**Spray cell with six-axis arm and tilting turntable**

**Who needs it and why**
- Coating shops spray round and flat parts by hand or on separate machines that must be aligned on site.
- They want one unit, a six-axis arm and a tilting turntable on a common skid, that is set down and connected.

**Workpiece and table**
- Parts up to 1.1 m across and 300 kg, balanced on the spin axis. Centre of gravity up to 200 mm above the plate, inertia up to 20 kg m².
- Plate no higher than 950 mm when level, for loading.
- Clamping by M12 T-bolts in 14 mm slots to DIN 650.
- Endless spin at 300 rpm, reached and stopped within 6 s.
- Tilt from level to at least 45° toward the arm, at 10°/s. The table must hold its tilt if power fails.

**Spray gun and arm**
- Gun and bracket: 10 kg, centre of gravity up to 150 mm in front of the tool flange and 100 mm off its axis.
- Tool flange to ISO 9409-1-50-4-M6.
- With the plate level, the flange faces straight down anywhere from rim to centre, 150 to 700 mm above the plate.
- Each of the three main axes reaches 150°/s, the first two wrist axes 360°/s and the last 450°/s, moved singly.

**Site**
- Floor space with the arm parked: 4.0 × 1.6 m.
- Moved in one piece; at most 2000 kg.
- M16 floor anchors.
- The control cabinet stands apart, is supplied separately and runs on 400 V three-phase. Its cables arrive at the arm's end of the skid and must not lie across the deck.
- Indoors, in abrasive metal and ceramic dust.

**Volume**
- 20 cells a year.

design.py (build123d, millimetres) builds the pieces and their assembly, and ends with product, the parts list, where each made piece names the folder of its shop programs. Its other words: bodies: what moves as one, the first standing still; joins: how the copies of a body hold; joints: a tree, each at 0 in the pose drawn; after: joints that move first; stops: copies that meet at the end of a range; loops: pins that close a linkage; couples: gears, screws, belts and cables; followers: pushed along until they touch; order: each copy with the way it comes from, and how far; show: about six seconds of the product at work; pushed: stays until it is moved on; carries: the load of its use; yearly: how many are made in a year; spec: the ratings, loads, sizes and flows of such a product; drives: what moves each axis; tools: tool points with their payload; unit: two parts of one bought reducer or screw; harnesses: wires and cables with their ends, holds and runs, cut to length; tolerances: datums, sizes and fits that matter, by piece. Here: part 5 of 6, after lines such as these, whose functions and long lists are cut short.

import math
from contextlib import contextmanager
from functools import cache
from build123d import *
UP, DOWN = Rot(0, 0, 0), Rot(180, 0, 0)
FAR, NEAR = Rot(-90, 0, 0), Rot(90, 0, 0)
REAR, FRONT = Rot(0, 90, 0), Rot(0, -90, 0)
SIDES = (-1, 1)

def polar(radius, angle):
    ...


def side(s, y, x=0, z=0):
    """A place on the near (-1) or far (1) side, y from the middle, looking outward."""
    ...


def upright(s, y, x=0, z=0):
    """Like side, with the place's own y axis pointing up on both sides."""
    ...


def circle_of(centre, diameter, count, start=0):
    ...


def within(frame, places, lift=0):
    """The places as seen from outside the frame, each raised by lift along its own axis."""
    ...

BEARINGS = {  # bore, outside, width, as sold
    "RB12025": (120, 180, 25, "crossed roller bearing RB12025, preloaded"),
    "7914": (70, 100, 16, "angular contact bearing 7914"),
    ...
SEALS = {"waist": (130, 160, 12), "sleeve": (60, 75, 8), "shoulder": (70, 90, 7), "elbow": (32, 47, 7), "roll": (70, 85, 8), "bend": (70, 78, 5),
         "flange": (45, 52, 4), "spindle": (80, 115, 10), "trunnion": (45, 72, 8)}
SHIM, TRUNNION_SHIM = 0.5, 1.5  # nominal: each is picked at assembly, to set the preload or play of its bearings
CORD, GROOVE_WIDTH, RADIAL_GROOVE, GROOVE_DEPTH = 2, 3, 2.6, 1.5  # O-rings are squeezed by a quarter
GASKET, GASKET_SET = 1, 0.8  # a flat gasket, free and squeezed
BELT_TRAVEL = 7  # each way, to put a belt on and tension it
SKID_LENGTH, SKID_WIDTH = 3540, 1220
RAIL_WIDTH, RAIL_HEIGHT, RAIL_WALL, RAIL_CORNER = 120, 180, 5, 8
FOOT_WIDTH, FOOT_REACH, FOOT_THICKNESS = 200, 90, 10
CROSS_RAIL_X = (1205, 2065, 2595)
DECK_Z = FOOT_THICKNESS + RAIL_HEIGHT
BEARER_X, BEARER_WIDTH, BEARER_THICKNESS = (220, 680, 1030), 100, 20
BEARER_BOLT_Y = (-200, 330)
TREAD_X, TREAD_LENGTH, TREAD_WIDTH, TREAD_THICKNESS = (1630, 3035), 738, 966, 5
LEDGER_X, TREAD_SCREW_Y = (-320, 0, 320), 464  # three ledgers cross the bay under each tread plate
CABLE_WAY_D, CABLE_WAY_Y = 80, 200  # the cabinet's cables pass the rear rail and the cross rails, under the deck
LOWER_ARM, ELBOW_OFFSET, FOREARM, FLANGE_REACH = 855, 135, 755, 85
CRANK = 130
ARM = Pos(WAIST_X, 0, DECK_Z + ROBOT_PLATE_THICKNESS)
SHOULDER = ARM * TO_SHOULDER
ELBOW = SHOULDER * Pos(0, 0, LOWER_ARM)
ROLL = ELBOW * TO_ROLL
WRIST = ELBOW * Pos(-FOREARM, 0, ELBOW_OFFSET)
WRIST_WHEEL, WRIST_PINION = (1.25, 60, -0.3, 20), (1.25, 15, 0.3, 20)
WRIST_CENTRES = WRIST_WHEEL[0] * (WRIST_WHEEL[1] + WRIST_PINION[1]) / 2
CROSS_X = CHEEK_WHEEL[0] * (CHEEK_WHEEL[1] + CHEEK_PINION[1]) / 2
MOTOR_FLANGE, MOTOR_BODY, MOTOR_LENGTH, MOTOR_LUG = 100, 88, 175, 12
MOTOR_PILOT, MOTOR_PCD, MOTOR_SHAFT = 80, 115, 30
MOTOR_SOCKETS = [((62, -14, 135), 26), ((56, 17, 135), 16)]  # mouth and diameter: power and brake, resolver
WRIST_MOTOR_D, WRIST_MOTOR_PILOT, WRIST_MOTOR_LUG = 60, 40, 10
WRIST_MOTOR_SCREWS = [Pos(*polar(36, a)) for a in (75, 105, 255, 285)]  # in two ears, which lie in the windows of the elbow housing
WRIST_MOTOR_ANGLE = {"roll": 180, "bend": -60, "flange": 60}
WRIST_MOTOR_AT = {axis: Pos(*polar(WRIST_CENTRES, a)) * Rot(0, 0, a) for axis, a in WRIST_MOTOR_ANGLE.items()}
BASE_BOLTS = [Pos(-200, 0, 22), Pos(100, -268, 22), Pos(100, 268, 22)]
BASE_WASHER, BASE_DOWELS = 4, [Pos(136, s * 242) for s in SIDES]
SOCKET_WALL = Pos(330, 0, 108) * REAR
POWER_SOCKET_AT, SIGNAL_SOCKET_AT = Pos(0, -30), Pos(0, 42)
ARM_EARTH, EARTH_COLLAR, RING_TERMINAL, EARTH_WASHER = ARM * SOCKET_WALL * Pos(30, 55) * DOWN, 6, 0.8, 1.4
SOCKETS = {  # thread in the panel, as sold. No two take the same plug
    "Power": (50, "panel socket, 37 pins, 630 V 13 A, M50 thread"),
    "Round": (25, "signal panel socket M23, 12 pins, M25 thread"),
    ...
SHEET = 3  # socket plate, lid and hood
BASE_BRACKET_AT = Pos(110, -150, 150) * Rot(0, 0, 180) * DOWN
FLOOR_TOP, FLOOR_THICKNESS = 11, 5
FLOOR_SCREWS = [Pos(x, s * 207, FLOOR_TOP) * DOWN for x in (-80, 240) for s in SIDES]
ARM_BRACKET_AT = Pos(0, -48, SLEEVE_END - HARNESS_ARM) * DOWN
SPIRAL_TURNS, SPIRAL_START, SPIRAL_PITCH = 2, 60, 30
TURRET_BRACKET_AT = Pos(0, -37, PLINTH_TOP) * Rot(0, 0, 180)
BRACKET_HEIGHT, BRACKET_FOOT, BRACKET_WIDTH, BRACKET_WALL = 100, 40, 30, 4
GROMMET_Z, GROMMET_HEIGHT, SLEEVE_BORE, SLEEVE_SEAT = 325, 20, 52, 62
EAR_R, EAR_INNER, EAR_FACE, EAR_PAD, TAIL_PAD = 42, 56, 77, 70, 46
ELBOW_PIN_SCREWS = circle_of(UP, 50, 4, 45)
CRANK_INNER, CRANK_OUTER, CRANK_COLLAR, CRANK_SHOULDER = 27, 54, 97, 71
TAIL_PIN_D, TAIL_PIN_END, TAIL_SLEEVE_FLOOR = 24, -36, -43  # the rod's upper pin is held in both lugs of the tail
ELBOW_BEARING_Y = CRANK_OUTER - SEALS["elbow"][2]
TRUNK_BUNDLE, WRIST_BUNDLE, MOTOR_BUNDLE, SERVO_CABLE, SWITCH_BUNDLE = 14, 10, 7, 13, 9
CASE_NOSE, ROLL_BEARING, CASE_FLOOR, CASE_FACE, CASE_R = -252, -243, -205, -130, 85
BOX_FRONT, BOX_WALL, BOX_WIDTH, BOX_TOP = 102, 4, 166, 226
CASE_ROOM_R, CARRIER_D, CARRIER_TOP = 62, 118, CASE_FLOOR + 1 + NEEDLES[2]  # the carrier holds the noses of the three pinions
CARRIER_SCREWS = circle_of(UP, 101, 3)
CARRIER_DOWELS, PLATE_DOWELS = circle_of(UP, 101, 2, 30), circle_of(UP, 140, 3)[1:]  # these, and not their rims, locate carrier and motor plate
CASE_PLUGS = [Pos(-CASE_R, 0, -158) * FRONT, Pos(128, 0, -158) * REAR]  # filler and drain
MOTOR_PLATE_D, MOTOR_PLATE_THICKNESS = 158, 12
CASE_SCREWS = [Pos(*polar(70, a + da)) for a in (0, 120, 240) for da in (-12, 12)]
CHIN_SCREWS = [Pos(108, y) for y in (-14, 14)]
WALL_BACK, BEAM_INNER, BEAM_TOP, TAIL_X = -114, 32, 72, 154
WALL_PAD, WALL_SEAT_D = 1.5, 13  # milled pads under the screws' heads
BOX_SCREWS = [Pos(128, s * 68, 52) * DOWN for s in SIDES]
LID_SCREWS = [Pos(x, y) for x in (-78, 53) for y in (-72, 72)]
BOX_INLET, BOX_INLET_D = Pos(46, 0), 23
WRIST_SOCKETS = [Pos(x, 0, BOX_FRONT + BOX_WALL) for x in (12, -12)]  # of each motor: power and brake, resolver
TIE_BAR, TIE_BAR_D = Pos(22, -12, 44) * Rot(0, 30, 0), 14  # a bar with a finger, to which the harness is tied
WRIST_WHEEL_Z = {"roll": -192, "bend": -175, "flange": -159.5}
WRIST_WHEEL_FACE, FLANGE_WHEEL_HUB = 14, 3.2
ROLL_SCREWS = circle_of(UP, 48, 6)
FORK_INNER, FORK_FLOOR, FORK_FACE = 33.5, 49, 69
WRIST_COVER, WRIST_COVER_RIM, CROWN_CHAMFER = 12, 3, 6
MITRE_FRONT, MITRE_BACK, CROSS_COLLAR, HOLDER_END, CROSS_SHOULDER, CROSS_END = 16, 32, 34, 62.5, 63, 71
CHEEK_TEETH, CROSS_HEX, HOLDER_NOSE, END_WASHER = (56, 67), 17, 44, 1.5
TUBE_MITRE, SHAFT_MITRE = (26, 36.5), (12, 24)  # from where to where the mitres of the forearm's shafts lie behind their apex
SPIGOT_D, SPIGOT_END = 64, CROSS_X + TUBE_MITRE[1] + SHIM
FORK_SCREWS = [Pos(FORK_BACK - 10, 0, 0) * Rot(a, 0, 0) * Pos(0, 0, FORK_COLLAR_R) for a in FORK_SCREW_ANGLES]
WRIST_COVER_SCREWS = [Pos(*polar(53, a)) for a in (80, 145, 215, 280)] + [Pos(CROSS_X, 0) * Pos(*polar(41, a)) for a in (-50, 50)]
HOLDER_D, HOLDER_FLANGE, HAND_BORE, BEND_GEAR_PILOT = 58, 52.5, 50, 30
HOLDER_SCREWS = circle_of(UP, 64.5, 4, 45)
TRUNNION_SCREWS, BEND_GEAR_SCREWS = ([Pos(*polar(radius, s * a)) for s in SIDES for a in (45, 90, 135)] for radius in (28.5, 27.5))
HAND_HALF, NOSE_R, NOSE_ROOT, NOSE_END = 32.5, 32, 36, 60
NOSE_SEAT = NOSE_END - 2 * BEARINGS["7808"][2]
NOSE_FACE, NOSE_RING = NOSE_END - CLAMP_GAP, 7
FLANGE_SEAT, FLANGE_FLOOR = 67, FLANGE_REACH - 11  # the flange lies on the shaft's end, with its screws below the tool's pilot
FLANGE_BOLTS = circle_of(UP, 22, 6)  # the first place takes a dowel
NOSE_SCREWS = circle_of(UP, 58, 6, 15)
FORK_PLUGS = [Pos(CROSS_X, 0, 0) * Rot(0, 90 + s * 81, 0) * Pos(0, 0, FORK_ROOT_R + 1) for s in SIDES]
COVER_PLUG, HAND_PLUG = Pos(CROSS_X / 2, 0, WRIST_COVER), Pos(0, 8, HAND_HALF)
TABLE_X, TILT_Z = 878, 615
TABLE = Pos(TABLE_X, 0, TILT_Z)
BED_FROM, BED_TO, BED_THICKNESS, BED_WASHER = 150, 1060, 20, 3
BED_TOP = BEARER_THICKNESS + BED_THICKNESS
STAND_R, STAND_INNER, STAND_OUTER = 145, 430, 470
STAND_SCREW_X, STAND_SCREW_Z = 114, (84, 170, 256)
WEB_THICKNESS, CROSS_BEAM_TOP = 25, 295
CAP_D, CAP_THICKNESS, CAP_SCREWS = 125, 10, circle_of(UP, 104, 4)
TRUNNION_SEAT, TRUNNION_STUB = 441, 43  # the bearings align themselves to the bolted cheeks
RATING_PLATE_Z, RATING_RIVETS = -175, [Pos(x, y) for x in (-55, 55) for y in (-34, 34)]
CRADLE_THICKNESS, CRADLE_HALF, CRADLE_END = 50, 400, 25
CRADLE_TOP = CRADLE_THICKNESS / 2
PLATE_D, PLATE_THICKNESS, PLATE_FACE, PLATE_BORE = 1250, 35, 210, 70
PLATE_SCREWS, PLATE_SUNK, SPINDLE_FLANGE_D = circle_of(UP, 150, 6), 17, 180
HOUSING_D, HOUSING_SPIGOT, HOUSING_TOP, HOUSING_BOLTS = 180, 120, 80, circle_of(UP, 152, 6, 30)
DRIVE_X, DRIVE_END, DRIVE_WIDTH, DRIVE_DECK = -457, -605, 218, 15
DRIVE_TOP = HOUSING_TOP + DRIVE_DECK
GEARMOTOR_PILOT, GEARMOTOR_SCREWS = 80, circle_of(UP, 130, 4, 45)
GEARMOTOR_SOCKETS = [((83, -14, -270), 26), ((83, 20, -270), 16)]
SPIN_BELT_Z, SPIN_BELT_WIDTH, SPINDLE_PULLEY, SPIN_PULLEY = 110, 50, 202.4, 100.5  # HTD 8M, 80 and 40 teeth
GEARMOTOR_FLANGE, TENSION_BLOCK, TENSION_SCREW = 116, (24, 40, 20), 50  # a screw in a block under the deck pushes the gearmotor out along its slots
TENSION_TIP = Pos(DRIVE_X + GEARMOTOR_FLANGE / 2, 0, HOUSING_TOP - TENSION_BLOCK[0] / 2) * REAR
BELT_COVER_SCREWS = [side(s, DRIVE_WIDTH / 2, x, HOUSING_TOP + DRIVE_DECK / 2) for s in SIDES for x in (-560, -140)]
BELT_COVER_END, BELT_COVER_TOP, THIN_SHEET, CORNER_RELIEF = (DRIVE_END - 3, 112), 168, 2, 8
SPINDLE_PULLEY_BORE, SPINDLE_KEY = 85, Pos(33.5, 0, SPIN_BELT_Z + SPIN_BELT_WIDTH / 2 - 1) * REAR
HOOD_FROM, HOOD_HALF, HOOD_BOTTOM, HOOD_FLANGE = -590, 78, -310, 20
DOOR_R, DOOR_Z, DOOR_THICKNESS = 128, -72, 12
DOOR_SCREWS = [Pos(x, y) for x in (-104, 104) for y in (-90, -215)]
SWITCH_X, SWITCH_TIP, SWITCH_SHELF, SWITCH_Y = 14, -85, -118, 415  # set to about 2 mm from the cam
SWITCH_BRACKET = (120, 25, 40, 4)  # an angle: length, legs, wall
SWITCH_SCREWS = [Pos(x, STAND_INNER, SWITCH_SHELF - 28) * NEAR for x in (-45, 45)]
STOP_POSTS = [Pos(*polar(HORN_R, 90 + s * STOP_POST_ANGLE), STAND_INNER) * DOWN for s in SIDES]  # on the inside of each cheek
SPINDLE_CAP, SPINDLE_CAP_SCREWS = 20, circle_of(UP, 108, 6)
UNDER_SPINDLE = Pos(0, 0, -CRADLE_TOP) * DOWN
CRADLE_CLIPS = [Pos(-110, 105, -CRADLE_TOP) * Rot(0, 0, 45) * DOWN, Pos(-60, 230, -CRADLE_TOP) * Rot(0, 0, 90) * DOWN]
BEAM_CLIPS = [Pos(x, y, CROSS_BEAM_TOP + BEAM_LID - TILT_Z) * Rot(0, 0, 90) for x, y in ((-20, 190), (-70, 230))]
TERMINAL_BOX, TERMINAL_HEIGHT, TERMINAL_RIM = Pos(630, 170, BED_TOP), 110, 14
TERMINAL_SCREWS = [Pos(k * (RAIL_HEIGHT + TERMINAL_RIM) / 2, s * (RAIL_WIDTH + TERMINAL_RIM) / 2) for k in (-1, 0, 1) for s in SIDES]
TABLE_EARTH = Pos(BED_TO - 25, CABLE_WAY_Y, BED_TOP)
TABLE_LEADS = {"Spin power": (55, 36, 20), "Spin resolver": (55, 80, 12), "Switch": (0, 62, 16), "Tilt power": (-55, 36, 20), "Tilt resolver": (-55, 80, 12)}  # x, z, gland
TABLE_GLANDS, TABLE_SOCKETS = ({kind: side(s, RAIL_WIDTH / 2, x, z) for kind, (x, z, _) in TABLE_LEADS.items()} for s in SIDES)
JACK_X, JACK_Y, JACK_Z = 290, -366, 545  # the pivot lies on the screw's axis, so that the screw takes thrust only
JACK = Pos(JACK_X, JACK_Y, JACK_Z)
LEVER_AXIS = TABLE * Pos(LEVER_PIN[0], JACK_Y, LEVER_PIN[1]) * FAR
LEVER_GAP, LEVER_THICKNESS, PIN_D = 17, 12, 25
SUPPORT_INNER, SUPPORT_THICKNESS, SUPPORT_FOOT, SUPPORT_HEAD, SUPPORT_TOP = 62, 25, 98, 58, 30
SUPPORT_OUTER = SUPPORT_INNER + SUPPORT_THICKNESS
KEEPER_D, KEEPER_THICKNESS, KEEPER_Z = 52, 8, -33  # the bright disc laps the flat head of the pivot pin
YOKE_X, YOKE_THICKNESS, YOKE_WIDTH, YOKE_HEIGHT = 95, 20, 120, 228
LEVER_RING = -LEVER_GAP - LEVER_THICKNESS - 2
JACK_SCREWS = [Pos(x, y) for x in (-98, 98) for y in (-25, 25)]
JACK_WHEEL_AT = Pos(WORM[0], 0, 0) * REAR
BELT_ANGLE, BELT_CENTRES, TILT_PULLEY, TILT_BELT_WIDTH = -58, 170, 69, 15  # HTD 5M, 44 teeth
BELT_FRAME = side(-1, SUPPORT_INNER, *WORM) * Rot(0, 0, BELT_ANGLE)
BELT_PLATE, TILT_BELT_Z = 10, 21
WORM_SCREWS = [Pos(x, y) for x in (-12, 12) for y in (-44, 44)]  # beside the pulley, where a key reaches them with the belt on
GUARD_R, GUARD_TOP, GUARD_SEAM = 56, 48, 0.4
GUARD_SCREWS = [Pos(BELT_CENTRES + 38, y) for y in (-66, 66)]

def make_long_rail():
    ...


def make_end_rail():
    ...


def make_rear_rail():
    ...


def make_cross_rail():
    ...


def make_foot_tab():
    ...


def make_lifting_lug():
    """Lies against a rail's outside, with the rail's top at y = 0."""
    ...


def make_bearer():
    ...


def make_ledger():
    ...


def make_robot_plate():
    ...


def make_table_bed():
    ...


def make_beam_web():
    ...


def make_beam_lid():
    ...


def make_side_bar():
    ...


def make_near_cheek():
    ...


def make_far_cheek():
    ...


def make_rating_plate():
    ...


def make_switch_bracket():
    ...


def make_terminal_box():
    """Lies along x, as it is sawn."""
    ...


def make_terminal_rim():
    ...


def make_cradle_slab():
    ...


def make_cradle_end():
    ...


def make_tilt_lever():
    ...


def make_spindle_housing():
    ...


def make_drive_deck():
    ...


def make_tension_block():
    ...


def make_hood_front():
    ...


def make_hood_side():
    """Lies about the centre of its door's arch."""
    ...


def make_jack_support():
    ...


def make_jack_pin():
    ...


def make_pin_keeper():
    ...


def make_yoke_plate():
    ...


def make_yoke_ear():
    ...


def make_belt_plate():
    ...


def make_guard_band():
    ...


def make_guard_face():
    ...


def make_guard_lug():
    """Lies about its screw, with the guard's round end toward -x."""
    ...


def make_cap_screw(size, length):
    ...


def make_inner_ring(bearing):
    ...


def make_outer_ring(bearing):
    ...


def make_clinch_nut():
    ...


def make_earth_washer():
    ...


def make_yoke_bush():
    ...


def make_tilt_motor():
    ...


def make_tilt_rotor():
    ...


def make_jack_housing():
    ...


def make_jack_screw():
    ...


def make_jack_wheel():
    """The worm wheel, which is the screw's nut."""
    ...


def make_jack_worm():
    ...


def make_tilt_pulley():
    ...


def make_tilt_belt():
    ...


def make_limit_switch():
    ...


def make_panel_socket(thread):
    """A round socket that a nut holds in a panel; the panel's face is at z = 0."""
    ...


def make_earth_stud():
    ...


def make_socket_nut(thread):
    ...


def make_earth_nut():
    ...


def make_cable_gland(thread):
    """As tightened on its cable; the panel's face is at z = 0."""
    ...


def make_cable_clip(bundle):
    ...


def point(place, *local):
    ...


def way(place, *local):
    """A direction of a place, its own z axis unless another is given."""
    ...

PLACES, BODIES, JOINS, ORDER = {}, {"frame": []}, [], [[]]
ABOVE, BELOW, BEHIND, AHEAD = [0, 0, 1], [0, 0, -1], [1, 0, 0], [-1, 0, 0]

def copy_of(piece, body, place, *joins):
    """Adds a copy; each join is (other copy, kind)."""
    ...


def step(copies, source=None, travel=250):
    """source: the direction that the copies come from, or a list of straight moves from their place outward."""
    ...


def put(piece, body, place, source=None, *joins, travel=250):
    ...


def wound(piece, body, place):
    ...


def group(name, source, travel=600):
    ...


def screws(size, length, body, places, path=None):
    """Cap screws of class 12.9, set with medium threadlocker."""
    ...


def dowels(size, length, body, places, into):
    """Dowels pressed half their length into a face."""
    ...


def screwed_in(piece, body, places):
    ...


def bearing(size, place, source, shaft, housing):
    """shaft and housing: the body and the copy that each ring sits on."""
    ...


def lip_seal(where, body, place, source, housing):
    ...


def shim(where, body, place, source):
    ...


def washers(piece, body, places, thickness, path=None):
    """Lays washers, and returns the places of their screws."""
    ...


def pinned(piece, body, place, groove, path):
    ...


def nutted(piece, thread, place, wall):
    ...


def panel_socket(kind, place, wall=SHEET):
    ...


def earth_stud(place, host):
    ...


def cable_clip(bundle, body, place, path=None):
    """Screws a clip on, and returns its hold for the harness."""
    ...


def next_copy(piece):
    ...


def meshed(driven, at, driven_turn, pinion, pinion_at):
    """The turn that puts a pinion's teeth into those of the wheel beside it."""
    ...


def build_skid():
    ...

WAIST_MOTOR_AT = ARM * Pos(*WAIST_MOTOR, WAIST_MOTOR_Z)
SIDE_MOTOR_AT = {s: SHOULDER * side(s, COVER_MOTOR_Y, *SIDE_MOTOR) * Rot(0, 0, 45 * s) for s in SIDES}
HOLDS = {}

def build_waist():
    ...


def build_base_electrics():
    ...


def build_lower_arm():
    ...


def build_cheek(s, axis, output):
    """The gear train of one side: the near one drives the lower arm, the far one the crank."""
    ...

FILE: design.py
def build_upper_arm():
    tip, plate_front = SPIGOT_END - FOREARM, CASE_FACE - MOTOR_PLATE_THICKNESS
    case = put("Gear case", "upper arm", ROLL)
    bearing("7912", ROLL * Pos(0, 0, ROLL_BEARING), AHEAD, ("forearm", "Forearm-1"), ("upper arm", case))
    shim("roll", "forearm", ROLL * Pos(0, 0, ROLL_BEARING) * DOWN, AHEAD)
    lip_seal("roll", "upper arm", ROLL * Pos(0, 0, CASE_NOSE), AHEAD, case)
    tube = put("Forearm", "forearm", ROLL, AHEAD)
    bearing("7912", ROLL * Pos(0, 0, CASE_FLOOR) * DOWN, BEHIND, ("forearm", tube), ("upper arm", case))
    bearing("6805", ROLL * Pos(0, 0, tip), AHEAD, ("bend tube", "Bend tube-1"), ("forearm", tube))
    middle = put("Bend tube", "bend tube", ROLL, BEHIND, travel=600)
    bearing("6805", ROLL * Pos(0, 0, CASE_FLOOR + 2) * DOWN, BEHIND, ("bend tube", middle), ("forearm", tube))
    dowels(6, 16, "upper arm", within(ROLL, CARRIER_DOWELS, CASE_FLOOR + 1) + within(ROLL, PLATE_DOWELS, plate_front), case)
    carrier = put("Pinion carrier", "upper arm", ROLL, BEHIND)
    screws(5, 20, "upper arm", within(ROLL, CARRIER_SCREWS, CARRIER_TOP))
    step([copy_of("Needle bearing", "upper arm", place * DOWN, (carrier, "press")) for place in within(ROLL, WRIST_MOTOR_AT.values(), CARRIER_TOP)], BEHIND)
    put("Roll wheel", "forearm", ROLL, BEHIND)
    screws(5, 30, "forearm", within(ROLL, ROLL_SCREWS, WRIST_WHEEL_Z["roll"] + WRIST_WHEEL_FACE - 5.5))
    put("Bend wheel", "bend wheel", ROLL * Pos(0, 0, WRIST_WHEEL_Z["bend"]), BEHIND)
    apex = WRIST * Pos(CROSS_X, 0, 0) * REAR
    shim("tube", "bend tube", apex * Pos(0, 0, TUBE_MITRE[1]), AHEAD)
    put("Tube mitre", "bend tube", apex, AHEAD, (middle, "press"))
    put("Shaft bush", "bend tube", ROLL * Pos(0, 0, tip - 11), AHEAD, (middle, "press"))
    inner = put("Inner shaft", "inner shaft", ROLL, BEHIND, travel=600)
    put("Thrust washer", "bend tube", ROLL * Pos(0, 0, WRIST_WHEEL_Z["bend"] + WRIST_WHEEL_FACE), BEHIND)
    put("Flange wheel", "flange wheel", ROLL * Pos(0, 0, plate_front - 0.15) * DOWN, BEHIND)
    with group("motor plate", BEHIND):
        plate = put("Motor plate", "upper arm", ROLL)
        put("Plate O-ring", "upper arm", ROLL * Pos(0, 0, plate_front + RADIAL_GROOVE / 2), AHEAD)
        bearing("6000", ROLL * Pos(0, 0, plate_front), AHEAD, ("inner shaft", inner), ("upper arm", plate))
    housing = put("Elbow housing", "upper arm", ELBOW, BEHIND)
    screws(6, 40, "upper arm", within(ROLL, CASE_SCREWS[:2], WALL_BACK + WALL_PAD), [[60, 0, 0], [0, 0, -200]])
    screws(6, 40, "upper arm", within(ROLL, CASE_SCREWS[2:], WALL_BACK + WALL_PAD))
    screws(6, 30, "upper arm", within(ROLL, CHIN_SCREWS, WALL_BACK + WALL_PAD))
    # With the case shut, the inner shaft's shoulder is gauged from the forearm's collar, and a shim brings its mitre to the mounting distance
    shim("shaft", "inner shaft", apex * Pos(0, 0, SHAFT_MITRE[1]), AHEAD)
    put("Shaft mitre", "inner shaft", apex, AHEAD, (inner, "press"))  # drawn on by a stud in the shaft's end
    for axis, at in WRIST_MOTOR_AT.items():
        centre = polar(WRIST_CENTRES, WRIST_MOTOR_ANGLE[axis])
        turned = ROLL * Pos(*centre) * Rot(0, 0, meshed(WRIST_WHEEL, (0, 0), 0, WRIST_PINION, centre))
        put(f"{axis.capitalize()} pinion", f"{axis} pinion", turned * Pos(0, 0, plate_front) * DOWN, BEHIND)
        put("Pilot O-ring", "upper arm", ROLL * at * Pos(0, 0, CASE_FACE - RADIAL_GROOVE / 2), BEHIND)
        step([copy_of("Wrist motor", "upper arm", ROLL * at), copy_of("Wrist rotor", f"{axis} rotor", turned)], [[100, 0, 0], [0, 0, 5], [300, 0, 0]])
        screws(5, 20, "upper arm", within(ROLL * at, WRIST_MOTOR_SCREWS, CASE_FACE + WRIST_MOTOR_LUG))  # set in sealant
    screwed_in("Oil plug", "upper arm", within(ROLL, CASE_PLUGS))
    washers("Box O-ring", "upper arm", within(ROLL, WRIST_MOTOR_AT.values(), BOX_FRONT - GROOVE_DEPTH / 2), 0)
    box = put("Connection box", "upper arm", ROLL, BEHIND)
    put("Box grommet", "upper arm", ROLL * BOX_INLET * Pos(0, 0, BOX_FRONT), BEHIND, (box, "press"))
    screws(6, 30, "upper arm", within(ELBOW, BOX_SCREWS))
    for k, s in enumerate(SIDES):
        bearing("32005", ELBOW * side(s, ELBOW_BEARING_Y) * DOWN, [0, s, 0], ("lower arm", f"Elbow pin-{k + 1}"), ("upper arm", housing))
        shim("elbow", "lower arm", ELBOW * side(s, ELBOW_BEARING_Y), [0, s, 0])
        lip_seal("elbow", "upper arm", ELBOW * side(s, CRANK_OUTER) * DOWN, [0, s, 0], housing)


def cross_shaft(holder, carrier, body, place, mitre):
    """A holder with its two bearings, shaft and mitre gear."""
    inside, outside = way(place, 0, 0, -1), way(place)
    with group(body, outside):
        housing, shaft = put(holder, carrier, place), next_copy("Cross shaft")
        bearing("32904", place * Pos(0, 0, CROSS_COLLAR), inside, (body, shaft), (carrier, housing))
        put("Cross shaft", body, place, inside)
        bearing("32904", place * Pos(0, 0, HOLDER_END) * DOWN, outside, (body, shaft), (carrier, housing))
        shim("wrist", body, place * Pos(0, 0, HOLDER_END), outside)
        if carrier == "hand":
            shim("mitre", body, place * Pos(0, 0, MITRE_BACK - SHIM), inside)
        put(mitre, body, place, inside, (shaft, "press"))
    return shaft


def end_screw(body, place):
    """Clamps a cupped gear against the shoulder of its cross shaft."""
    screws(5, 12, body, washers("End washer", body, [place * Pos(0, 0, CROSS_END)], END_WASHER))


def bevel_holder(s, body, mitre):
    """Screws a holder into a cheek of the fork, over the shim that sets its mitre's backlash."""
    shim("holder", "forearm", WRIST * side(s, FORK_FLOOR, CROSS_X), [0, s, 0])
    shaft = cross_shaft("Bevel holder", "forearm", body, WRIST * side(s, 0, CROSS_X), mitre)
    screws(3, 10, "forearm", within(WRIST * side(s, HOLDER_FLANGE, CROSS_X), HOLDER_SCREWS))
    return shaft


def close_cheek(s, body, shaft):
    put("Cheek pinion", body, WRIST * side(s, 0, CROSS_X), [0, s, 0], (shaft, "press"))
    end_screw(body, WRIST * side(s, 0, CROSS_X))
    cover = WRIST * side(s, FORK_FACE + GASKET_SET)
    put("Cover gasket", "forearm", WRIST * side(s, FORK_FACE), [0, s, 0])
    put("Wrist cover", "forearm", cover, [0, s, 0])
    screws(4, 10, "forearm", within(cover, WRIST_COVER_SCREWS, WRIST_COVER_RIM))
    screwed_in("Oil plug", "forearm", [cover * COVER_PLUG])


def build_wrist():
    fork, nose = put("Wrist fork", "forearm", WRIST), WRIST * FRONT
    for s, trunnion in zip(SIDES, ("Hollow trunnion-1", "Bend gear-1")):
        lip_seal("bend", "forearm", WRIST * side(s, FORK_INNER), [0, s, 0], fork)
        bearing("61814", WRIST * side(s, FORK_FLOOR) * DOWN, [0, s, 0], ("hand", trunnion), ("forearm", fork))
    with group("hand", AHEAD):
        hand = put("Tilting body", "hand", WRIST)
        with group("flange shaft", AHEAD):
            shaft = put("Flange shaft", "flange", nose)
            shim("mitre", "flange", nose * Pos(0, 0, MITRE_BACK - SHIM), BEHIND)
            put("Flange mitre", "flange", nose, BEHIND, (shaft, "press"))
            for z in (NOSE_SEAT, NOSE_SEAT + BEARINGS["7808"][2]):
                bearing("7808", nose * Pos(0, 0, z), AHEAD, ("flange", shaft), ("hand", hand))
            dowels(6, 12, "flange", within(nose, FLANGE_BOLTS[:1], FLANGE_SEAT), shaft)
        shim("flange", "flange", nose * Pos(0, 0, NOSE_END), AHEAD)
        ring = put("Nose ring", "hand", nose, AHEAD)
        lip_seal("flange", "hand", nose * Pos(0, 0, NOSE_END + NOSE_RING) * DOWN, AHEAD, ring)
        screwed_in("Oil plug", "hand", [WRIST * HAND_PLUG])
        screws(3, 16, "hand", within(nose, NOSE_SCREWS, NOSE_END + NOSE_RING))
        put("Tool flange", "flange", nose, AHEAD)  # on flange sealant, as both trunnions are
        screws(5, 16, "flange", within(nose, FLANGE_BOLTS[1:], FLANGE_FLOOR))  # at 8 kN each they keep the seat shut up to 140 N m
    shaft = bevel_holder(-1, "flange cross shaft", "Cross mitre")
    cross_shaft("Hollow trunnion", "hand", "flange idler", WRIST * NEAR, "Hand mitre")
    screws(3, 30, "hand", within(WRIST * NEAR, TRUNNION_SCREWS, HOLDER_FLANGE))
    put("Cheek wheel", "cheek wheel", WRIST * NEAR, [0, -1, 0])
    end_screw("flange idler", WRIST * NEAR)
    close_cheek(-1, "flange cross shaft", shaft)
    screwed_in("Oil plug", "forearm", within(WRIST, FORK_PLUGS))


def build_bend_drive():
    """The bend mitre reaches behind the inner shaft's mitre, so it goes in once the fork is on the forearm."""
    shaft = bevel_holder(1, "bend cross shaft", "Bend mitre")
    put("Bend gear", "hand", WRIST * FAR, [0, 1, 0])
    screws(5, 35, "hand", within(WRIST * FAR, BEND_GEAR_SCREWS, CHEEK_TEETH[1] - 8))
    close_cheek(1, "bend cross shaft", shaft)


def build_arm():
    dowels(12, 24, "frame", within(ARM, BASE_DOWELS), "Robot plate-1")
    with group("arm", ABOVE):
        build_waist()
        build_base_electrics()
        with group("lower arm", ABOVE):
            build_lower_arm()
        build_cheek(-1, "shoulder", "lower arm")
        build_cheek(1, "elbow", "crank")
        with group("upper arm", ABOVE):
            build_upper_arm()
        for s in SIDES:
            put("Elbow pin", "lower arm", ELBOW * side(s, 0), [0, s, 0])
            screws(6, 16, "lower arm", within(ELBOW * side(s, EAR_FACE + 5), ELBOW_PIN_SCREWS))
            screwed_in("Grease nipple", "lower arm", [ELBOW * side(s, EAR_FACE + 8)])
        put("Tail pin", "upper arm", ELBOW * side(1, 0, CRANK), [0, 1, 0], ("Elbow housing-1", "press"))
        put("Tail sleeve", "upper arm", ELBOW * side(1, 0, CRANK), [0, -1, 0])
        screws(10, 25, "upper arm", [ELBOW * side(-1, -TAIL_SLEEVE_FLOOR, CRANK)])
        put("Spigot O-ring", "forearm", WRIST * Pos(SPIGOT_END - 0.5 + RADIAL_GROOVE / 2, 0, 0) * REAR, AHEAD)
        with group("wrist", AHEAD):
            build_wrist()
        screws(6, 16, "forearm", within(WRIST, FORK_SCREWS, -5))
        build_bend_drive()
        put("Lid gasket", "upper arm", ROLL * Pos(0, 0, TAIL_X), BEHIND)
        put("Box lid", "upper arm", ROLL * Pos(0, 0, TAIL_X + GASKET_SET), BEHIND)
        screws(4, 10, "upper arm", within(ROLL, LID_SCREWS, TAIL_X + GASKET_SET + SHEET))
        put("Base floor", "frame", ARM, BELOW)
        screws(5, 16, "frame", within(ARM, FLOOR_SCREWS, FLOOR_THICKNESS))
    for bolt in BASE_BOLTS:
        path = [[0, 0, 200], [bolt.position.X, 3 * bolt.position.Y or -800, 0]]
        put("Base washer", "frame", ARM * bolt, path)
        screws(16, 45, "frame", within(ARM, [bolt], BASE_WASHER), path)

def build_stand():
    bed = put("Table bed", "frame", Pos(0, 0, BEARER_THICKNESS))
    webs = [put("Beam web", "frame", Pos(TABLE_X + s * STAND_SCREW_X, 0, 0) * FRONT, ABOVE, (bed, "weld")) for s in SIDES]
    put("Beam lid", "frame", Pos(TABLE_X, 0, CROSS_BEAM_TOP), ABOVE, *((web, "weld") for web in webs))
    for s in SIDES:
        support = put("Jack support", "frame", JACK * upright(s, SUPPORT_INNER), ABOVE, (bed, "weld"))
        bar = Pos(0, JACK_Y + s * (SUPPORT_INNER - SUPPORT_THICKNESS / 2) + SUPPORT_THICKNESS / 2, 0) * NEAR
        put("Side bar", "frame", bar, ABOVE, (bed, "weld"), (webs[0], "weld"), (support, "weld"))
    box = put("Terminal box", "frame", TERMINAL_BOX * Pos(0, 0, TERMINAL_HEIGHT / 2) * FRONT, ABOVE, (bed, "weld"))
    put("Terminal rim", "frame", TERMINAL_BOX * Pos(0, 0, TERMINAL_HEIGHT), ABOVE, (box, "weld"))
    earth_stud(TABLE_EARTH, bed)


def build_cradle():
    slab = put("Cradle slab", "cradle", TABLE)
    for s in SIDES:
        put("Cradle end", "cradle", TABLE * Pos(0, s * (CRADLE_HALF + CRADLE_END / 2) + CRADLE_END / 2, 0) * NEAR, [0, s, 0], (slab, "weld"))
        put("Tilt lever", "cradle", TABLE * Pos(0, JACK_Y + s * (LEVER_GAP + LEVER_THICKNESS / 2) + LEVER_THICKNESS / 2, 0) * NEAR, BELOW, (slab, "weld"))
    housing, block = put("Spindle housing", "cradle", TABLE, ABOVE), TABLE * TENSION_TIP * Pos(0, 0, BELT_TRAVEL + 3)
    with group("drive deck", ABOVE):
        deck = put("Drive deck", "cradle", TABLE)
        put("Tension block", "cradle", block, BELOW, (deck, "weld"))
        front = put("Hood front", "cradle", TABLE, BELOW, (deck, "weld"))
        for s, y in zip(SIDES, (SHEET - HOOD_HALF, HOOD_HALF)):
            with group(f"hood side {s}", BELOW):
                wall = put("Hood side", "cradle", TABLE * Pos(DRIVE_X, y, DOOR_Z) * NEAR, None, (deck, "weld"), (front, "weld"))
                inside = TABLE * upright(-s, SHEET - HOOD_HALF, DRIVE_X, DOOR_Z)
                step([copy_of("Clinch nut", "cradle", place, (wall, "press")) for place in within(inside, DOOR_SCREWS)], [0, -s, 0])
    screws(10, 90, "cradle", within(TABLE, HOUSING_BOLTS, DRIVE_TOP))
    seal_z = DRIVE_TOP - SEALS["spindle"][2]
    bearing("32014", TABLE * Pos(0, 0, seal_z) * DOWN, ABOVE, ("plate", "Spindle-1"), ("cradle", housing))
    lip_seal("spindle", "cradle", TABLE * Pos(0, 0, DRIVE_TOP) * DOWN, ABOVE, housing)
    with group("spindle", ABOVE):
        spindle = put("Spindle", "plate", TABLE)
        put("Spindle key", "plate", TABLE * SPINDLE_KEY, BEHIND, (spindle, "press"))
        put("Spindle pulley", "plate", TABLE * Pos(0, 0, SPIN_BELT_Z), BELOW, (spindle, "press"))
    bearing("32012", TABLE * Pos(0, 0, -CRADLE_TOP), BELOW, ("plate", spindle), ("cradle", housing))
    put("Locknut KM12", "plate", TABLE * Pos(0, 0, -CRADLE_TOP) * DOWN, BELOW)
    put("Spindle cap", "cradle", TABLE * UNDER_SPINDLE, BELOW)
    screws(5, 30, "cradle", within(TABLE * UNDER_SPINDLE, SPINDLE_CAP_SCREWS, SPINDLE_CAP))
    screwed_in("Grease nipple", "cradle", [TABLE * UNDER_SPINDLE * Pos(0, 0, SPINDLE_CAP)])
    step([copy_of("Spin motor", "cradle", SPIN_MOTOR_AT), rotor := copy_of("Spin rotor", "spin rotor", SPIN_MOTOR_AT)], BELOW)
    screws(8, 30, "cradle", within(SPIN_MOTOR_AT, GEARMOTOR_SCREWS, DRIVE_DECK))
    put("Spin pulley", "spin rotor", TABLE * Pos(DRIVE_X, 0, SPIN_BELT_Z), ABOVE, (rotor, "press"))
    wound("Spin belt", "cradle", TABLE * Pos(0, 0, SPIN_BELT_Z))  # endless: slipped on slack, then the motor slides out in its slots
    sideways = [[80, 0, 0], [0, -400, 0]]
    put("Tension nut", "cradle", block * Pos(0, 0, TENSION_BLOCK[2]), sideways)
    put("Tension screw", "cradle", TABLE * TENSION_TIP * Pos(0, 0, TENSION_SCREW), sideways)
    put("Belt cover", "cradle", TABLE, AHEAD)
    screws(5, 10, "cradle", within(TABLE, BELT_COVER_SCREWS, THIN_SHEET))
    for s in SIDES:
        door = TABLE * upright(s, HOOD_HALF, DRIVE_X, DOOR_Z)
        put("Hood door", "cradle", door, [0, s, 0])
        screws(5, 12, "cradle", within(door, DOOR_SCREWS, DOOR_THICKNESS - 5))
    for k, place in enumerate(within(TABLE, CRADLE_CLIPS)):
        HOLDS[f"cradle{k + 1}"] = cable_clip(SERVO_CABLE, "cradle", place)


def build_jack():
    foot, belt_frame, outside = JACK * Pos(YOKE_X, 0, 0) * REAR, JACK * BELT_FRAME, [0, -1, 0]
    yoke = put("Yoke plate", "jack", foot)
    ears = [put("Yoke ear", "jack", JACK * Pos(0, s * (YOKE_WIDTH - YOKE_THICKNESS) / 2 + YOKE_THICKNESS / 2, 0) * NEAR, AHEAD, (yoke, "weld")) for s in SIDES]
    for s, ear in zip(SIDES, ears):
        put("Yoke bush", "jack", JACK * side(s, YOKE_WIDTH / 2 - YOKE_THICKNESS), [0, s, 0], (ear, "press"))
    step([copy_of("Jack housing", "jack", JACK), copy_of("Jack screw", "jack screw", JACK), copy_of("Jack wheel", "worm wheel", JACK * JACK_WHEEL_AT),
          worm := copy_of("Jack worm", "worm", belt_frame)], BEHIND)
    screws(12, 30, "jack", within(foot * DOWN, JACK_SCREWS, -8))
    put("Belt plate", "jack", belt_frame, outside)
    screws(6, 20, "jack", within(belt_frame, WORM_SCREWS, BELT_PLATE))
    step([copy_of("Tilt motor", "jack", TILT_MOTOR_AT), rotor := copy_of("Tilt rotor", "tilt rotor", TILT_MOTOR_AT)], [0, 1, 0])
    screws(8, 20, "jack", circle_of(TILT_MOTOR_AT * Pos(0, 0, MOTOR_LUG), MOTOR_PCD, 4, 45))
    for x, shaft, body in ((0, worm, "worm"), (BELT_CENTRES, rotor, "tilt rotor")):
        put("Tilt pulley", body, belt_frame * Pos(x, 0, TILT_BELT_Z), outside, (shaft, "press"))
    wound("Tilt belt", "jack", belt_frame * Pos(0, 0, TILT_BELT_Z))  # endless: slipped on slack, then the plate slides out in its slots
    with group("belt guard", outside):
        band = put("Guard band", "jack", belt_frame)
        put("Guard face", "jack", belt_frame * Pos(0, 0, GUARD_TOP - THIN_SHEET), outside, (band, "weld"))
        for screw in GUARD_SCREWS:
            turn = math.degrees(math.atan2(screw.position.Y, screw.position.X - BELT_CENTRES))
            lug = belt_frame * screw * Pos(0, 0, BELT_PLATE) * Rot(0, 0, turn)
            put("Guard lug", "jack", lug, way(lug, 1, 0, 0), (band, "weld"))
    screws(10, 12, "jack", within(belt_frame, GUARD_SCREWS, BELT_PLATE + THIN_SHEET))


def build_table():
    with group("table", ABOVE):
        build_stand()
        for s, cheek in zip(SIDES, ("Near cheek", "Far cheek")):
            put(cheek, "frame", TABLE * upright(s, 0), [0, s, 0])
            screws(16, 50, "frame", [side(s, STAND_OUTER - 17, TABLE_X + t * STAND_SCREW_X, z) for t in SIDES for z in STAND_SCREW_Z])
        plate = TABLE * upright(-1, STAND_OUTER, 0, RATING_PLATE_Z)
        put("Rating plate", "frame", plate, [0, -1, 0])
        screws(3, 8, "frame", within(plate, RATING_RIVETS, 1))
        put("Switch bracket", "frame", TABLE * Pos(0, STAND_INNER, SWITCH_SHELF) * DOWN, [[0, -60, 0], [0, 0, 400]])
        screws(8, 20, "frame", within(TABLE, SWITCH_SCREWS, SWITCH_BRACKET[3]))
        for s in SIDES:
            put("Limit switch", "frame", TABLE * Pos(s * SWITCH_X, SWITCH_Y, SWITCH_TIP), ABOVE)
        for kind, (_, _, gland) in TABLE_LEADS.items():
            panel_socket(kind, TERMINAL_BOX * TABLE_SOCKETS[kind], RAIL_WALL)
            outlet = TERMINAL_BOX * TABLE_GLANDS[kind]
            HOLDS[kind] = {"by": next_copy(f"Cable gland M{gland}"), "at": point(outlet, 0, 0, 12), "along": way(outlet)}
            nutted(f"Cable gland M{gland}", gland, outlet, RAIL_WALL)
        for name, bundle, place in zip(("beam", "switches"), (SERVO_CABLE, SWITCH_BUNDLE), within(TABLE, BEAM_CLIPS)):
            HOLDS[name] = cable_clip(bundle, "frame", place)
        with group("jack", ABOVE):
            build_jack()
        for s in SIDES:
            put("Jack pin", "frame", JACK * side(s, 0), [[0, s * 60, 0], [-400, 0, 0]])
            put("Pin keeper", "frame", JACK * side(s, SUPPORT_OUTER, 0, KEEPER_Z), [[0, s * 60, 0], [-400, 0, 0]])
        with group("cradle", ABOVE):
            build_cradle()
        for s, cheek in zip(SIDES, ("Near cheek-1", "Far cheek-1")):
            axis = TABLE * upright(s, 0)
            shim("trunnion", "cradle", axis * Pos(0, 0, CRADLE_HALF), [0, s, 0])
            lip_seal("trunnion", "frame", axis * Pos(0, 0, STAND_INNER + 1), [0, s, 0], cheek)
            with group(f"trunnion {s}", [0, s, 0], travel=250):  # pressed together at the bench, then into the cheek by the outer ring
                trunnion = put("Trunnion", "cradle", axis)
                bearing("22209", axis * Pos(0, 0, TRUNNION_SEAT), [0, -s, 0], ("cradle", trunnion), ("frame", cheek))
            screws(16, 80, "cradle", [axis * Pos(0, 0, TRUNNION_SEAT + BEARINGS["22209"][2] - 13)])
            put("Trunnion cap", "frame", axis, [0, s, 0])
            screws(8, 16, "frame", within(axis, CAP_SCREWS, STAND_OUTER + CAP_THICKNESS - 6))
            screws(12, 40, "frame", washers("Stop post", "frame", within(axis, STOP_POSTS), CRADLE_END - 13))
        pinned("Lever pin", "cradle", LEVER_AXIS, LEVER_RING, [[0, 70, 0], [200, 0, 0]])
        rim, onto_box = TERMINAL_BOX * Pos(0, 0, TERMINAL_HEIGHT + RAIL_WALL), [[0, 0, 30], [-600, 0, 0]]
        put("Terminal gasket", "frame", rim, onto_box)
        put("Terminal lid", "frame", rim * Pos(0, 0, GASKET_SET), onto_box)
        screws(4, 12, "frame", within(rim, TERMINAL_SCREWS, GASKET_SET + SHEET))
    for x in BEARER_X:
        path = [[0, 0, 300], [300, 0, 0], [0, -1000, 0]] if x > TABLE_X else None
        screws(16, 40, "frame", washers("Bed washer", "frame", [Pos(x, y, BED_TOP) for y in BEARER_BOLT_Y], BED_WASHER, path), path)
    put("Faceplate", "plate", TABLE, ABOVE)
    screws(12, 30, "plate", within(TABLE, PLATE_SCREWS, PLATE_FACE - PLATE_SUNK))


def close_deck():
    for plate, x in zip(("Tread plate", "Rear tread plate"), TREAD_X):
        put(plate, "frame", Pos(x, 0, DECK_Z), [[0, 0, 10], [0, -1200, 0]])
        screws(6, 12, "frame", [Pos(x + dx, s * TREAD_SCREW_Y, DECK_Z + TREAD_THICKNESS) for dx in LEDGER_X for s in SIDES])


SPIN_MOTOR_AT = TABLE * Pos(DRIVE_X, 0, HOUSING_TOP)
TILT_MOTOR_AT = JACK * BELT_FRAME * Pos(BELT_CENTRES, 0) * DOWN
build_skid()
build_table()
build_arm()
close_deck()


# ================================================================ wiring
# The cabinet stands apart and is left out. It feeds:
#   - three phases of up to 400 V to each motor from a drive of its own: 5 A (15 A peak) on axes 1 to 3, 1 A (3 A) on axes 4 to 6,
#     3.5 A on the tilt and 8 A on the spin.
#   - 24 V, 0.5 A to each brake from the brake output of that motor's drive, off a supply that is buffered for 30 s.
#   - 24 V, 0.2 A to the measuring board, which makes 5 V, reads the arm's six resolvers and answers over RS-485.
#   - 24 V, 20 mA to each limit switch of the tilt, whose outputs go to the tilt drive's limit inputs.
# The stop button makes a stop of category 1 (IEC 60204-1): every drive brakes its motor to rest, and only then do brake and contactor drop.
# The safety relay allows 0.6 s for that, and 6 s on the spin, whose drive stops the loaded table in 4.8 s, into a resistor of 10 kW peak and 50 kJ.
# If the spin's drive or the mains fails, its contactor lays the motor's phases on three resistors instead.
# In either case a standstill monitor on the spin's resolver keeps its brake lifted above 30 rpm of the motor: that brake only holds.
# The arm's motors and brakes come through the power socket, the board through the round socket beside it.
# Each motor has one plug for phases, earth and brake, and another for its resolver, whose screen is carried through to the board or the cabinet.
# The table's terminal box has a power and a resolver socket for each motor, and one for the switches.
# The table's earth stud has a conductor of its own from the cabinet, with no plug in it; the arm's is on the earth contact of its power socket.
LINK_NETS = ["+24V", "GND", "RS485_A", "RS485_B"]
RESOLVER_COLOURS = ["white", "brown", "green", "yellow", "grey", "pink", "black"]  # the last is the screen's drain wire
EARTH_WIRE, TABLE_EARTH_WIRE = "2.5 mm2 green-yellow", "10 mm2 green-yellow"
POWER_COLOURS = ["brown", "black", "grey", "green-yellow", "red", "blue"]
M23_PINS, M17_PINS = "126345", "123745"  # of U, V, W, earth and brake; the leading earth contact is 3 in the M23 5+PE insert, and 7 in the M17 6+PE


def resolver_nets(axis):
    return [f"EXC{(axis + 2) // 3}", "GND", f"SIN{axis}_P", f"SIN{axis}_N", f"COS{axis}_P", f"COS{axis}_N", "SCREEN"]


def power_nets(axis, amps):
    return list(zip([f"U{axis}", f"V{axis}", f"W{axis}", "PE", f"BRAKE{axis}", "BRAKE_0V"], POWER_COLOURS, [amps, amps, amps, 0, 0.5, 0.5]))


def wire_end(copy, by, place, **more):
    return {"on": copy, "by": by, "at": point(place), "out": way(place), "row": way(place, 0, 1, 0), **more}


def hold(place, **kind):
    return {**kind, "at": point(place), "along": way(place)}


def led(frame, *points):
    return [point(frame, *p) for p in points]


def earth_ring(copy, stud, toward):
    return {"on": f"Earth stud-{copy}", "by": "ring M6", "at": point(stud, 0, 0, EARTH_COLLAR), "out": toward, "row": way(stud)}


def socket_back(place):
    return place * Pos(0, 0, -16) * DOWN


def arm_harness():
    panel = ARM * SOCKET_WALL * Pos(0, 0, SHEET)
    inlet = socket_back(panel * POWER_SOCKET_AT)
    contacts = [p for ring in (1, 2, 3) for p in circle_of(inlet, 9 * ring, 6 * ring)] + [inlet]
    ends = {"power": wire_end("Power socket-1", "solder", inlet, pins={str(k): point(p) for k, p in enumerate(contacts, 1)}),
            "earth": earth_ring(2, ARM_EARTH, [0, -1, 0]),
            "main resolvers": {"board": "Measuring board-1", "ref": "J1", "keyed": "white housing"},
            "wrist resolvers": {"board": "Measuring board-1", "ref": "J2", "keyed": "black housing"}}
    for k, (main, wrist) in enumerate(zip((WAIST_MOTOR_AT, *SIDE_MOTOR_AT.values()), WRIST_MOTOR_AT.values()), 1):
        for plug, by, (mouth, _) in zip("mr", ("M23 6", "M12 8"), MOTOR_SOCKETS):
            ends[f"{plug}{k}"] = wire_end(f"Main motor-{k}", by, main * Pos(mouth) * DOWN, fitted_in_place=True, keyed=f"tag {k}")
        for plug, by, socket in zip("mr", ("Mini-Fit 2x3", "Micro-Fit 2x4"), WRIST_SOCKETS):
            ends[f"{plug}{k + 3}"] = wire_end(f"Wrist motor-{k}", by, ROLL * wrist * socket, fitted_in_place=True, keyed=f"tag {k + 3}")
    wires, cables = [["PE", "power.37", "earth.1", EARTH_WIRE]], []
    for axis in range(1, 7):
        size, amps, plug = ("AWG18", 5, "main resolvers") if axis <= 3 else ("AWG22", 1, "wrist resolvers")
        wires += [[net, f"power.{6 * axis - 6 + k}", f"m{axis}.{M23_PINS[k - 1] if axis <= 3 else k}", f"{size if k <= 4 else 'AWG22'} PTFE 600 V {colour}", load]
                  for k, (net, colour, load) in enumerate(power_nets(axis, amps), 1)]
        cores = [[net, str(7 * ((axis - 1) % 3) + k), str(k), colour, 0.02] for k, (net, colour) in enumerate(zip(resolver_nets(axis), RESOLVER_COLOURS), 1)]
        cables.append({"kind": "7x0.08 screened robot cable", "d": 3.4, "from": plug, "to": f"r{axis}", "cores": cores})
    holds = {"fork": hold(ARM * Pos(180, 20, 70) * FRONT),
             "base tie": hold(ARM * BASE_BRACKET_AT * Pos(-7, -TRUNK_BUNDLE / 2, BRACKET_HEIGHT - 16) * FRONT, tie="Harness bracket-2"),
             "turning tie": hold(ARM * ARM_BRACKET_AT * Pos(-7, BRACKET_WALL + TRUNK_BUNDLE / 2 + 0.5, BRACKET_HEIGHT - 16) * REAR, tie="Harness bracket-3"),
             "waist": hold(ARM * Pos(0, 0, GROMMET_Z + GROMMET_HEIGHT / 2), by="Waist grommet-1"),
             "turret tie": hold(ARM * TURRET_BRACKET_AT * Pos(0, -WRIST_BUNDLE / 2, BRACKET_HEIGHT - 8), tie="Harness bracket-1"),
             "elbow tie": hold(ELBOW * TIE_BAR * Pos(-(TIE_BAR_D + WRIST_BUNDLE) / 2, 0, 15), tie="Elbow housing-1"),
             "box": hold(ROLL * BOX_INLET * Pos(0, 0, BOX_FRONT + BOX_WALL / 2), by="Box grommet-1"),
             **{name: HOLDS[name] for name in ("waist clip", "shoulder clip", "elbow clip", "arm1", "arm2", "arm3")}}
    sleeved = [["waist", 185, *led(ARM, (40, 2, 385)), "waist clip", 275, *led(ARM, (235, 45, 356), (256, 115, 385)), "m1"],
               ["waist", 180, *led(ARM, (38, -18, 385)), "shoulder clip", 335, *led(ARM, (178, -90, 380), (160, -175, 425), (95, -215, 455)), "m2"],
               ["waist", 155, *led(ARM, (25, 28, 382)), "elbow clip", 325, *led(ARM, (140, 68, 390), (134, 120, 428), (130, 195, 440), (85, 225, 458)), "m3"],
               ["waist clip", 325, *led(ARM, (238, 40, 364), (268, 125, 390)), "r1"],
               ["shoulder clip", 370, *led(ARM, (182, -90, 380), (164, -180, 425), (95, -225, 455)), "r2"],
               ["elbow clip", 360, *led(ARM, (140, 68, 390), (134, 120, 428), (130, 195, 440), (85, 235, 458)), "r3"],
               ["waist", 115, "turret tie", 500, *led(SHOULDER, (30, -30, -60), (0, -30, 20), (24, -30, 140)), "arm1", 195, "arm2", 195, "arm3",
                315, *led(ELBOW, (42, -22, -100), (5, -14, -10)), "elbow tie", 97, "box"]]
    service_loop = led(ARM, (135, 5, 70), (140, -45, 66), (215, -45, 60), (262, -95, 55), (215, -155, 60))  # lets the tray come out
    spiral = led(ARM, *((*polar(SPIRAL_START + SPIRAL_PITCH * a / 360, a - 90), FLOOR_TOP + 9) for a in range(360 * SPIRAL_TURNS - 30, 30, -30)))
    runs = [["power", 160, "fork"], ["power", 120, *led(ARM, (290, -5, 88)), "earth"], ["main resolvers", 115, "fork"], ["wrist resolvers", 115, "fork"],
            {"via": ["fork", 450, *service_loop, "base tie"], "cover": "black sleeve"},
            {"via": ["base tie", 1300, *spiral, "turning tie"], "cover": "shrink"},  # shrunk on while coiled, so that it winds and unwinds like a clock spring
            {"via": ["turning tie", 390, *led(ARM, (-45, -42, 38), (-25, 0, 65), (0, 0, 115)), "waist"], "cover": "black sleeve"},
            *({"via": via, "cover": "orange sleeve"} for via in sleeved),
            ["box", 140, "m4"], ["box", 80, "m5"], ["box", 80, "m6"], ["box", 120, "r4"],
            *(["box", 155, *led(ROLL, (46, 36 * s, 142), (18, 58 * s, 142)), plug] for s, plug in zip(SIDES, ("r5", "r6")))]
    link = {"name": "Board link", "after": "@socket plate",
            "ends": {"socket": wire_end("Round socket-1", "mould", socket_back(panel * SIGNAL_SOCKET_AT)), "board": {"board": "Measuring board-1", "ref": "J3"}},
            "runs": [["socket", 190, *led(ARM, (255, 22, 98), (195, -5, 88)), "board"]],
            "cables": [{"kind": "4x0.25 screened cable", "d": 5.3, "from": "socket", "to": "board",
                        "cores": [[net, str(k), str(k), colour, 0.2] for k, (net, colour) in enumerate(zip(LINK_NETS, RESOLVER_COLOURS), 1)]}]}
    return [{"name": "Arm", "after": "@wrist", "ends": ends, "holds": holds, "runs": runs, "wires": wires, "cables": cables}, link]


def table_socket(kind, pins):
    """The cable's open end is pushed through its gland, and soldered to the socket's contacts."""
    back = socket_back(TERMINAL_BOX * TABLE_SOCKETS[kind])
    contacts = circle_of(back, SOCKETS[kind][0] / 2, len(pins))
    return wire_end(f"{kind} socket-1", "solder", back, pins={pin: point(p) for pin, p in zip(sorted(pins), contacts)})


def servo_leads(name, axis, amps, socket_pins, mouths):
    """The ends and the cable of a table motor's power lead, and those of its resolver lead."""
    power = [[net, first, last, colour, load] for first, last, (net, colour, load) in zip(socket_pins, M23_PINS, power_nets(axis, amps))]
    resolver = [[net, str(k), str(k), colour, 0.02] for k, (net, colour) in enumerate(zip(resolver_nets(axis), RESOLVER_COLOURS), 1)]
    kinds = (("power", "M23 6", "6x1.5 screened robot cable", 9.5, power), ("resolver", "M12 8", "7x0.14 screened robot cable", 5, resolver))
    return [({f"{lead} socket": table_socket(f"{name} {lead}", [core[1] for core in cores]), lead: wire_end(f"{name} motor-1", plug, mouth)},
             {"kind": kind, "d": d, "from": f"{lead} socket", "to": lead, "cores": cores}) for (lead, plug, kind, d, cores), mouth in zip(kinds, mouths)]


def table_harnesses():
    (power_ends, power), (resolver_ends, resolver) = servo_leads("Spin", 8, 8, M23_PINS, [SPIN_MOTOR_AT * Pos(mouth) * REAR for mouth, _ in GEARMOTOR_SOCKETS])
    spin = {"name": "Spin", "after": "Retaining ring-1", "ends": {**power_ends, **resolver_ends}, "cables": [power, resolver],
            "holds": {"power gland": HOLDS["Spin power"], "resolver gland": HOLDS["Spin resolver"], **{key: HOLDS[key] for key in ("beam", "cradle2", "cradle1")}},
            "runs": [["power socket", 117, "power gland", 550, [695, 5, 170], [750, 15, 325], [835, 100, 322], "beam", 510, [838, 360, 440], "cradle2", 160, "cradle1", 330, [700, 0, 465], "power"],
                     ["resolver socket", 120, "resolver gland", 455, [700, 35, 190], [755, 40, 325], [828, 112, 320], "beam"], ["cradle1", 335, [690, 30, 465], "resolver"]]}
    tilt = [{"name": (name := f"Tilt {cable['to']}"), "after": "Retaining ring-1", "ends": ends, "holds": {"gland": HOLDS[name]}, "cables": [cable],
             "runs": [[cable["from"], 117, "gland", length, way_point, cable["to"]]]}
            for (ends, cable), length, way_point in zip(servo_leads("Tilt", 7, 3.5, M17_PINS, [TILT_MOTOR_AT * Pos(mouth) for mouth, _ in MOTOR_SOCKETS]),
                                                        (420, 400), ([550, -60, 140], [600, -60, 175]))]
    leads = [{"kind": "3x0.25 cable", "d": 4.3, "from": "socket", "to": f"switch{k}",
              "cores": [[net, str(3 * k - 3 + n), pin, colour, 0.02] for n, (net, pin, colour) in enumerate(zip(("+24V", "GND", f"LIMIT{k}"), "134", ("brown", "blue", "black")), 1)]}
             for k in (1, 2)]
    ends = {f"switch{k}": wire_end(f"Limit switch-{k}", "M12 4", place * Pos(0, 0, -62) * DOWN, keyed=f"tag {k}") for k, place in enumerate(PLACES["Limit switch"], 1)}
    switches = {"name": "Limit switches", "after": "Retaining ring-1", "holds": {"gland": HOLDS["Switch"], "clip": HOLDS["switches"]}, "cables": leads,
                "ends": {"socket": table_socket("Switch", "123456"), **ends},
                "runs": [["socket", 120, "gland", 440, [640, 50, 160], [735, 100, 315], "clip", 280, [840, 370, 330], "switch1"], ["clip", 295, [862, 370, 325], "switch2"]]}
    ways = [[x, CABLE_WAY_Y, FOOT_THICKNESS + (RAIL_HEIGHT - CABLE_WAY_D) / 2 + 5] for x in (*CROSS_RAIL_X, SKID_LENGTH + 60)]
    earth = {"name": "Table earth", "after": "@table", "runs": [["stud", 2570, *ways[:-1], "cabinet"]], "wires": [["PE", "stud.1", "cabinet.1", TABLE_EARTH_WIRE]],
             "ends": {"stud": earth_ring(1, TABLE_EARTH, BEHIND), "cabinet": {"by": "open", "at": ways[-1], "out": AHEAD}}}
    return [spin, *tilt, switches, earth]


HARNESSES = arm_harness() + table_harnesses()

if __name__ == "__main__":
    assembly = Compound(children=[
        *[place * make_long_rail() for place in PLACES["Long rail"]],  # Long rail
        *[place * make_end_rail() for place in PLACES["End rail"]],  # End rail
        *[place * make_rear_rail() for place in PLACES["Rear rail"]],  # Rear rail
        *[place * make_cross_rail() for place in PLACES["Cross rail"]],  # Cross rail
        *[place * make_foot_tab() for place in PLACES["Foot tab"]],  # Foot tab
        *[place * make_lifting_lug() for place in PLACES["Lifting lug"]],  # Lifting lug
        *[place * make_ledger() for place in PLACES["Ledger"]],  # Ledger
        *[place * make_bearer() for place in PLACES["Bearer"]],  # Bearer
        *[place * make_robot_plate() for place in PLACES["Robot plate"]],  # Robot plate
        *[place * make_table_bed() for place in PLACES["Table bed"]],  # Table bed
        *[place * make_beam_web() for place in PLACES["Beam web"]],  # Beam web
        *[place * make_beam_lid() for place in PLACES["Beam lid"]],  # Beam lid
        *[place * make_jack_support() for place in PLACES["Jack support"]],  # Jack support
        *[place * make_side_bar() for place in PLACES["Side bar"]],  # Side bar
        *[place * make_terminal_box() for place in PLACES["Terminal box"]],  # Terminal box
        *[place * make_terminal_rim() for place in PLACES["Terminal rim"]],  # Terminal rim
        *[place * make_earth_stud() for place in PLACES["Earth stud"]],  # Earth stud
        *[place * make_earth_washer() for place in PLACES["Earth washer"]],  # Earth washer
        *[place * make_earth_nut() for place in PLACES["Earth nut"]],  # Earth nut
        *[place * make_near_cheek() for place in PLACES["Near cheek"]],  # Near cheek
        *[place * make_cap_screw(16, 50) for place in PLACES["Cap screw M16x50"]],  # Cap screw M16x50
        *[place * make_far_cheek() for place in PLACES["Far cheek"]],  # Far cheek
        *[place * make_rating_plate() for place in PLACES["Rating plate"]],  # Rating plate
        *[place * make_cap_screw(3, 8) for place in PLACES["Cap screw M3x8"]],  # Cap screw M3x8
        *[place * make_switch_bracket() for place in PLACES["Switch bracket"]],  # Switch bracket
        *[place * make_cap_screw(8, 20) for place in PLACES["Cap screw M8x20"]],  # Cap screw M8x20
        *[place * make_limit_switch() for place in PLACES["Limit switch"]],  # Limit switch
        *[place * make_panel_socket(SOCKETS["Spin power"][0]) for place in PLACES["Spin power socket"]],  # Spin power socket
        *[place * make_socket_nut(25) for place in PLACES["Socket nut M25"]],  # Socket nut M25
        *[place * make_cable_gland(20) for place in PLACES["Cable gland M20"]],  # Cable gland M20
        *[place * make_socket_nut(20) for place in PLACES["Socket nut M20"]],  # Socket nut M20
        *[place * make_panel_socket(SOCKETS["Spin resolver"][0]) for place in PLACES["Spin resolver socket"]],  # Spin resolver socket
        *[place * make_socket_nut(16) for place in PLACES["Socket nut M16"]],  # Socket nut M16
        *[place * make_cable_gland(12) for place in PLACES["Cable gland M12"]],  # Cable gland M12
        *[place * make_socket_nut(12) for place in PLACES["Socket nut M12"]],  # Socket nut M12
        *[place * make_panel_socket(SOCKETS["Switch"][0]) for place in PLACES["Switch socket"]],  # Switch socket
        *[place * make_cable_gland(16) for place in PLACES["Cable gland M16"]],  # Cable gland M16
        *[place * make_panel_socket(SOCKETS["Tilt power"][0]) for place in PLACES["Tilt power socket"]],  # Tilt power socket
        *[place * make_panel_socket(SOCKETS["Tilt resolver"][0]) for place in PLACES["Tilt resolver socket"]],  # Tilt resolver socket
        *[place * make_cable_clip(13) for place in PLACES["Cable clip 13"]],  # Cable clip 13
        *[place * make_cap_screw(6, 12) for place in PLACES["Cap screw M6x12"]],  # Cap screw M6x12
        *[place * make_cable_clip(9) for place in PLACES["Cable clip 9"]],  # Cable clip 9
        *[place * make_yoke_plate() for place in PLACES["Yoke plate"]],  # Yoke plate
        *[place * make_yoke_ear() for place in PLACES["Yoke ear"]],  # Yoke ear
        *[place * make_yoke_bush() for place in PLACES["Yoke bush"]],  # Yoke bush
        *[place * make_jack_housing() for place in PLACES["Jack housing"]],  # Jack housing
        *[place * make_jack_screw() for place in PLACES["Jack screw"]],  # Jack screw
        *[place * make_jack_wheel() for place in PLACES["Jack wheel"]],  # Jack wheel
        *[place * make_jack_worm() for place in PLACES["Jack worm"]],  # Jack worm
        *[place * make_cap_screw(12, 30) for place in PLACES["Cap screw M12x30"]],  # Cap screw M12x30
        *[place * make_belt_plate() for place in PLACES["Belt plate"]],  # Belt plate
        *[place * make_cap_screw(6, 20) for place in PLACES["Cap screw M6x20"]],  # Cap screw M6x20
        *[place * make_tilt_motor() for place in PLACES["Tilt motor"]],  # Tilt motor
        *[place * make_tilt_rotor() for place in PLACES["Tilt rotor"]],  # Tilt rotor
        *[place * make_tilt_pulley() for place in PLACES["Tilt pulley"]],  # Tilt pulley
        *[place * make_tilt_belt() for place in PLACES["Tilt belt"]],  # Tilt belt
        *[place * make_guard_band() for place in PLACES["Guard band"]],  # Guard band
        *[place * make_guard_face() for place in PLACES["Guard face"]],  # Guard face
        *[place * make_guard_lug() for place in PLACES["Guard lug"]],  # Guard lug
        *[place * make_cap_screw(10, 12) for place in PLACES["Cap screw M10x12"]],  # Cap screw M10x12
        *[place * make_jack_pin() for place in PLACES["Jack pin"]],  # Jack pin
        *[place * make_pin_keeper() for place in PLACES["Pin keeper"]],  # Pin keeper

        *[place * make_cradle_slab() for place in PLACES["Cradle slab"]],  # Cradle slab
        *[place * make_cradle_end() for place in PLACES["Cradle end"]],  # Cradle end
        *[place * make_tilt_lever() for place in PLACES["Tilt lever"]],  # Tilt lever
        *[place * make_spindle_housing() for place in PLACES["Spindle housing"]],  # Spindle housing
        *[place * make_drive_deck() for place in PLACES["Drive deck"]],  # Drive deck
        *[place * make_tension_block() for place in PLACES["Tension block"]],  # Tension block
        *[place * make_hood_front() for place in PLACES["Hood front"]],  # Hood front
        *[place * make_hood_side() for place in PLACES["Hood side"]],  # Hood side
        *[place * make_clinch_nut() for place in PLACES["Clinch nut"]],  # Clinch nut
        *[place * make_cap_screw(10, 90) for place in PLACES["Cap screw M10x90"]],  # Cap screw M10x90
        *[place * make_inner_ring("32014") for place in PLACES["Inner ring 32014"]],  # Inner ring 32014
        *[place * make_outer_ring("32014") for place in PLACES["Outer ring 32014"]],  # Outer ring 32014
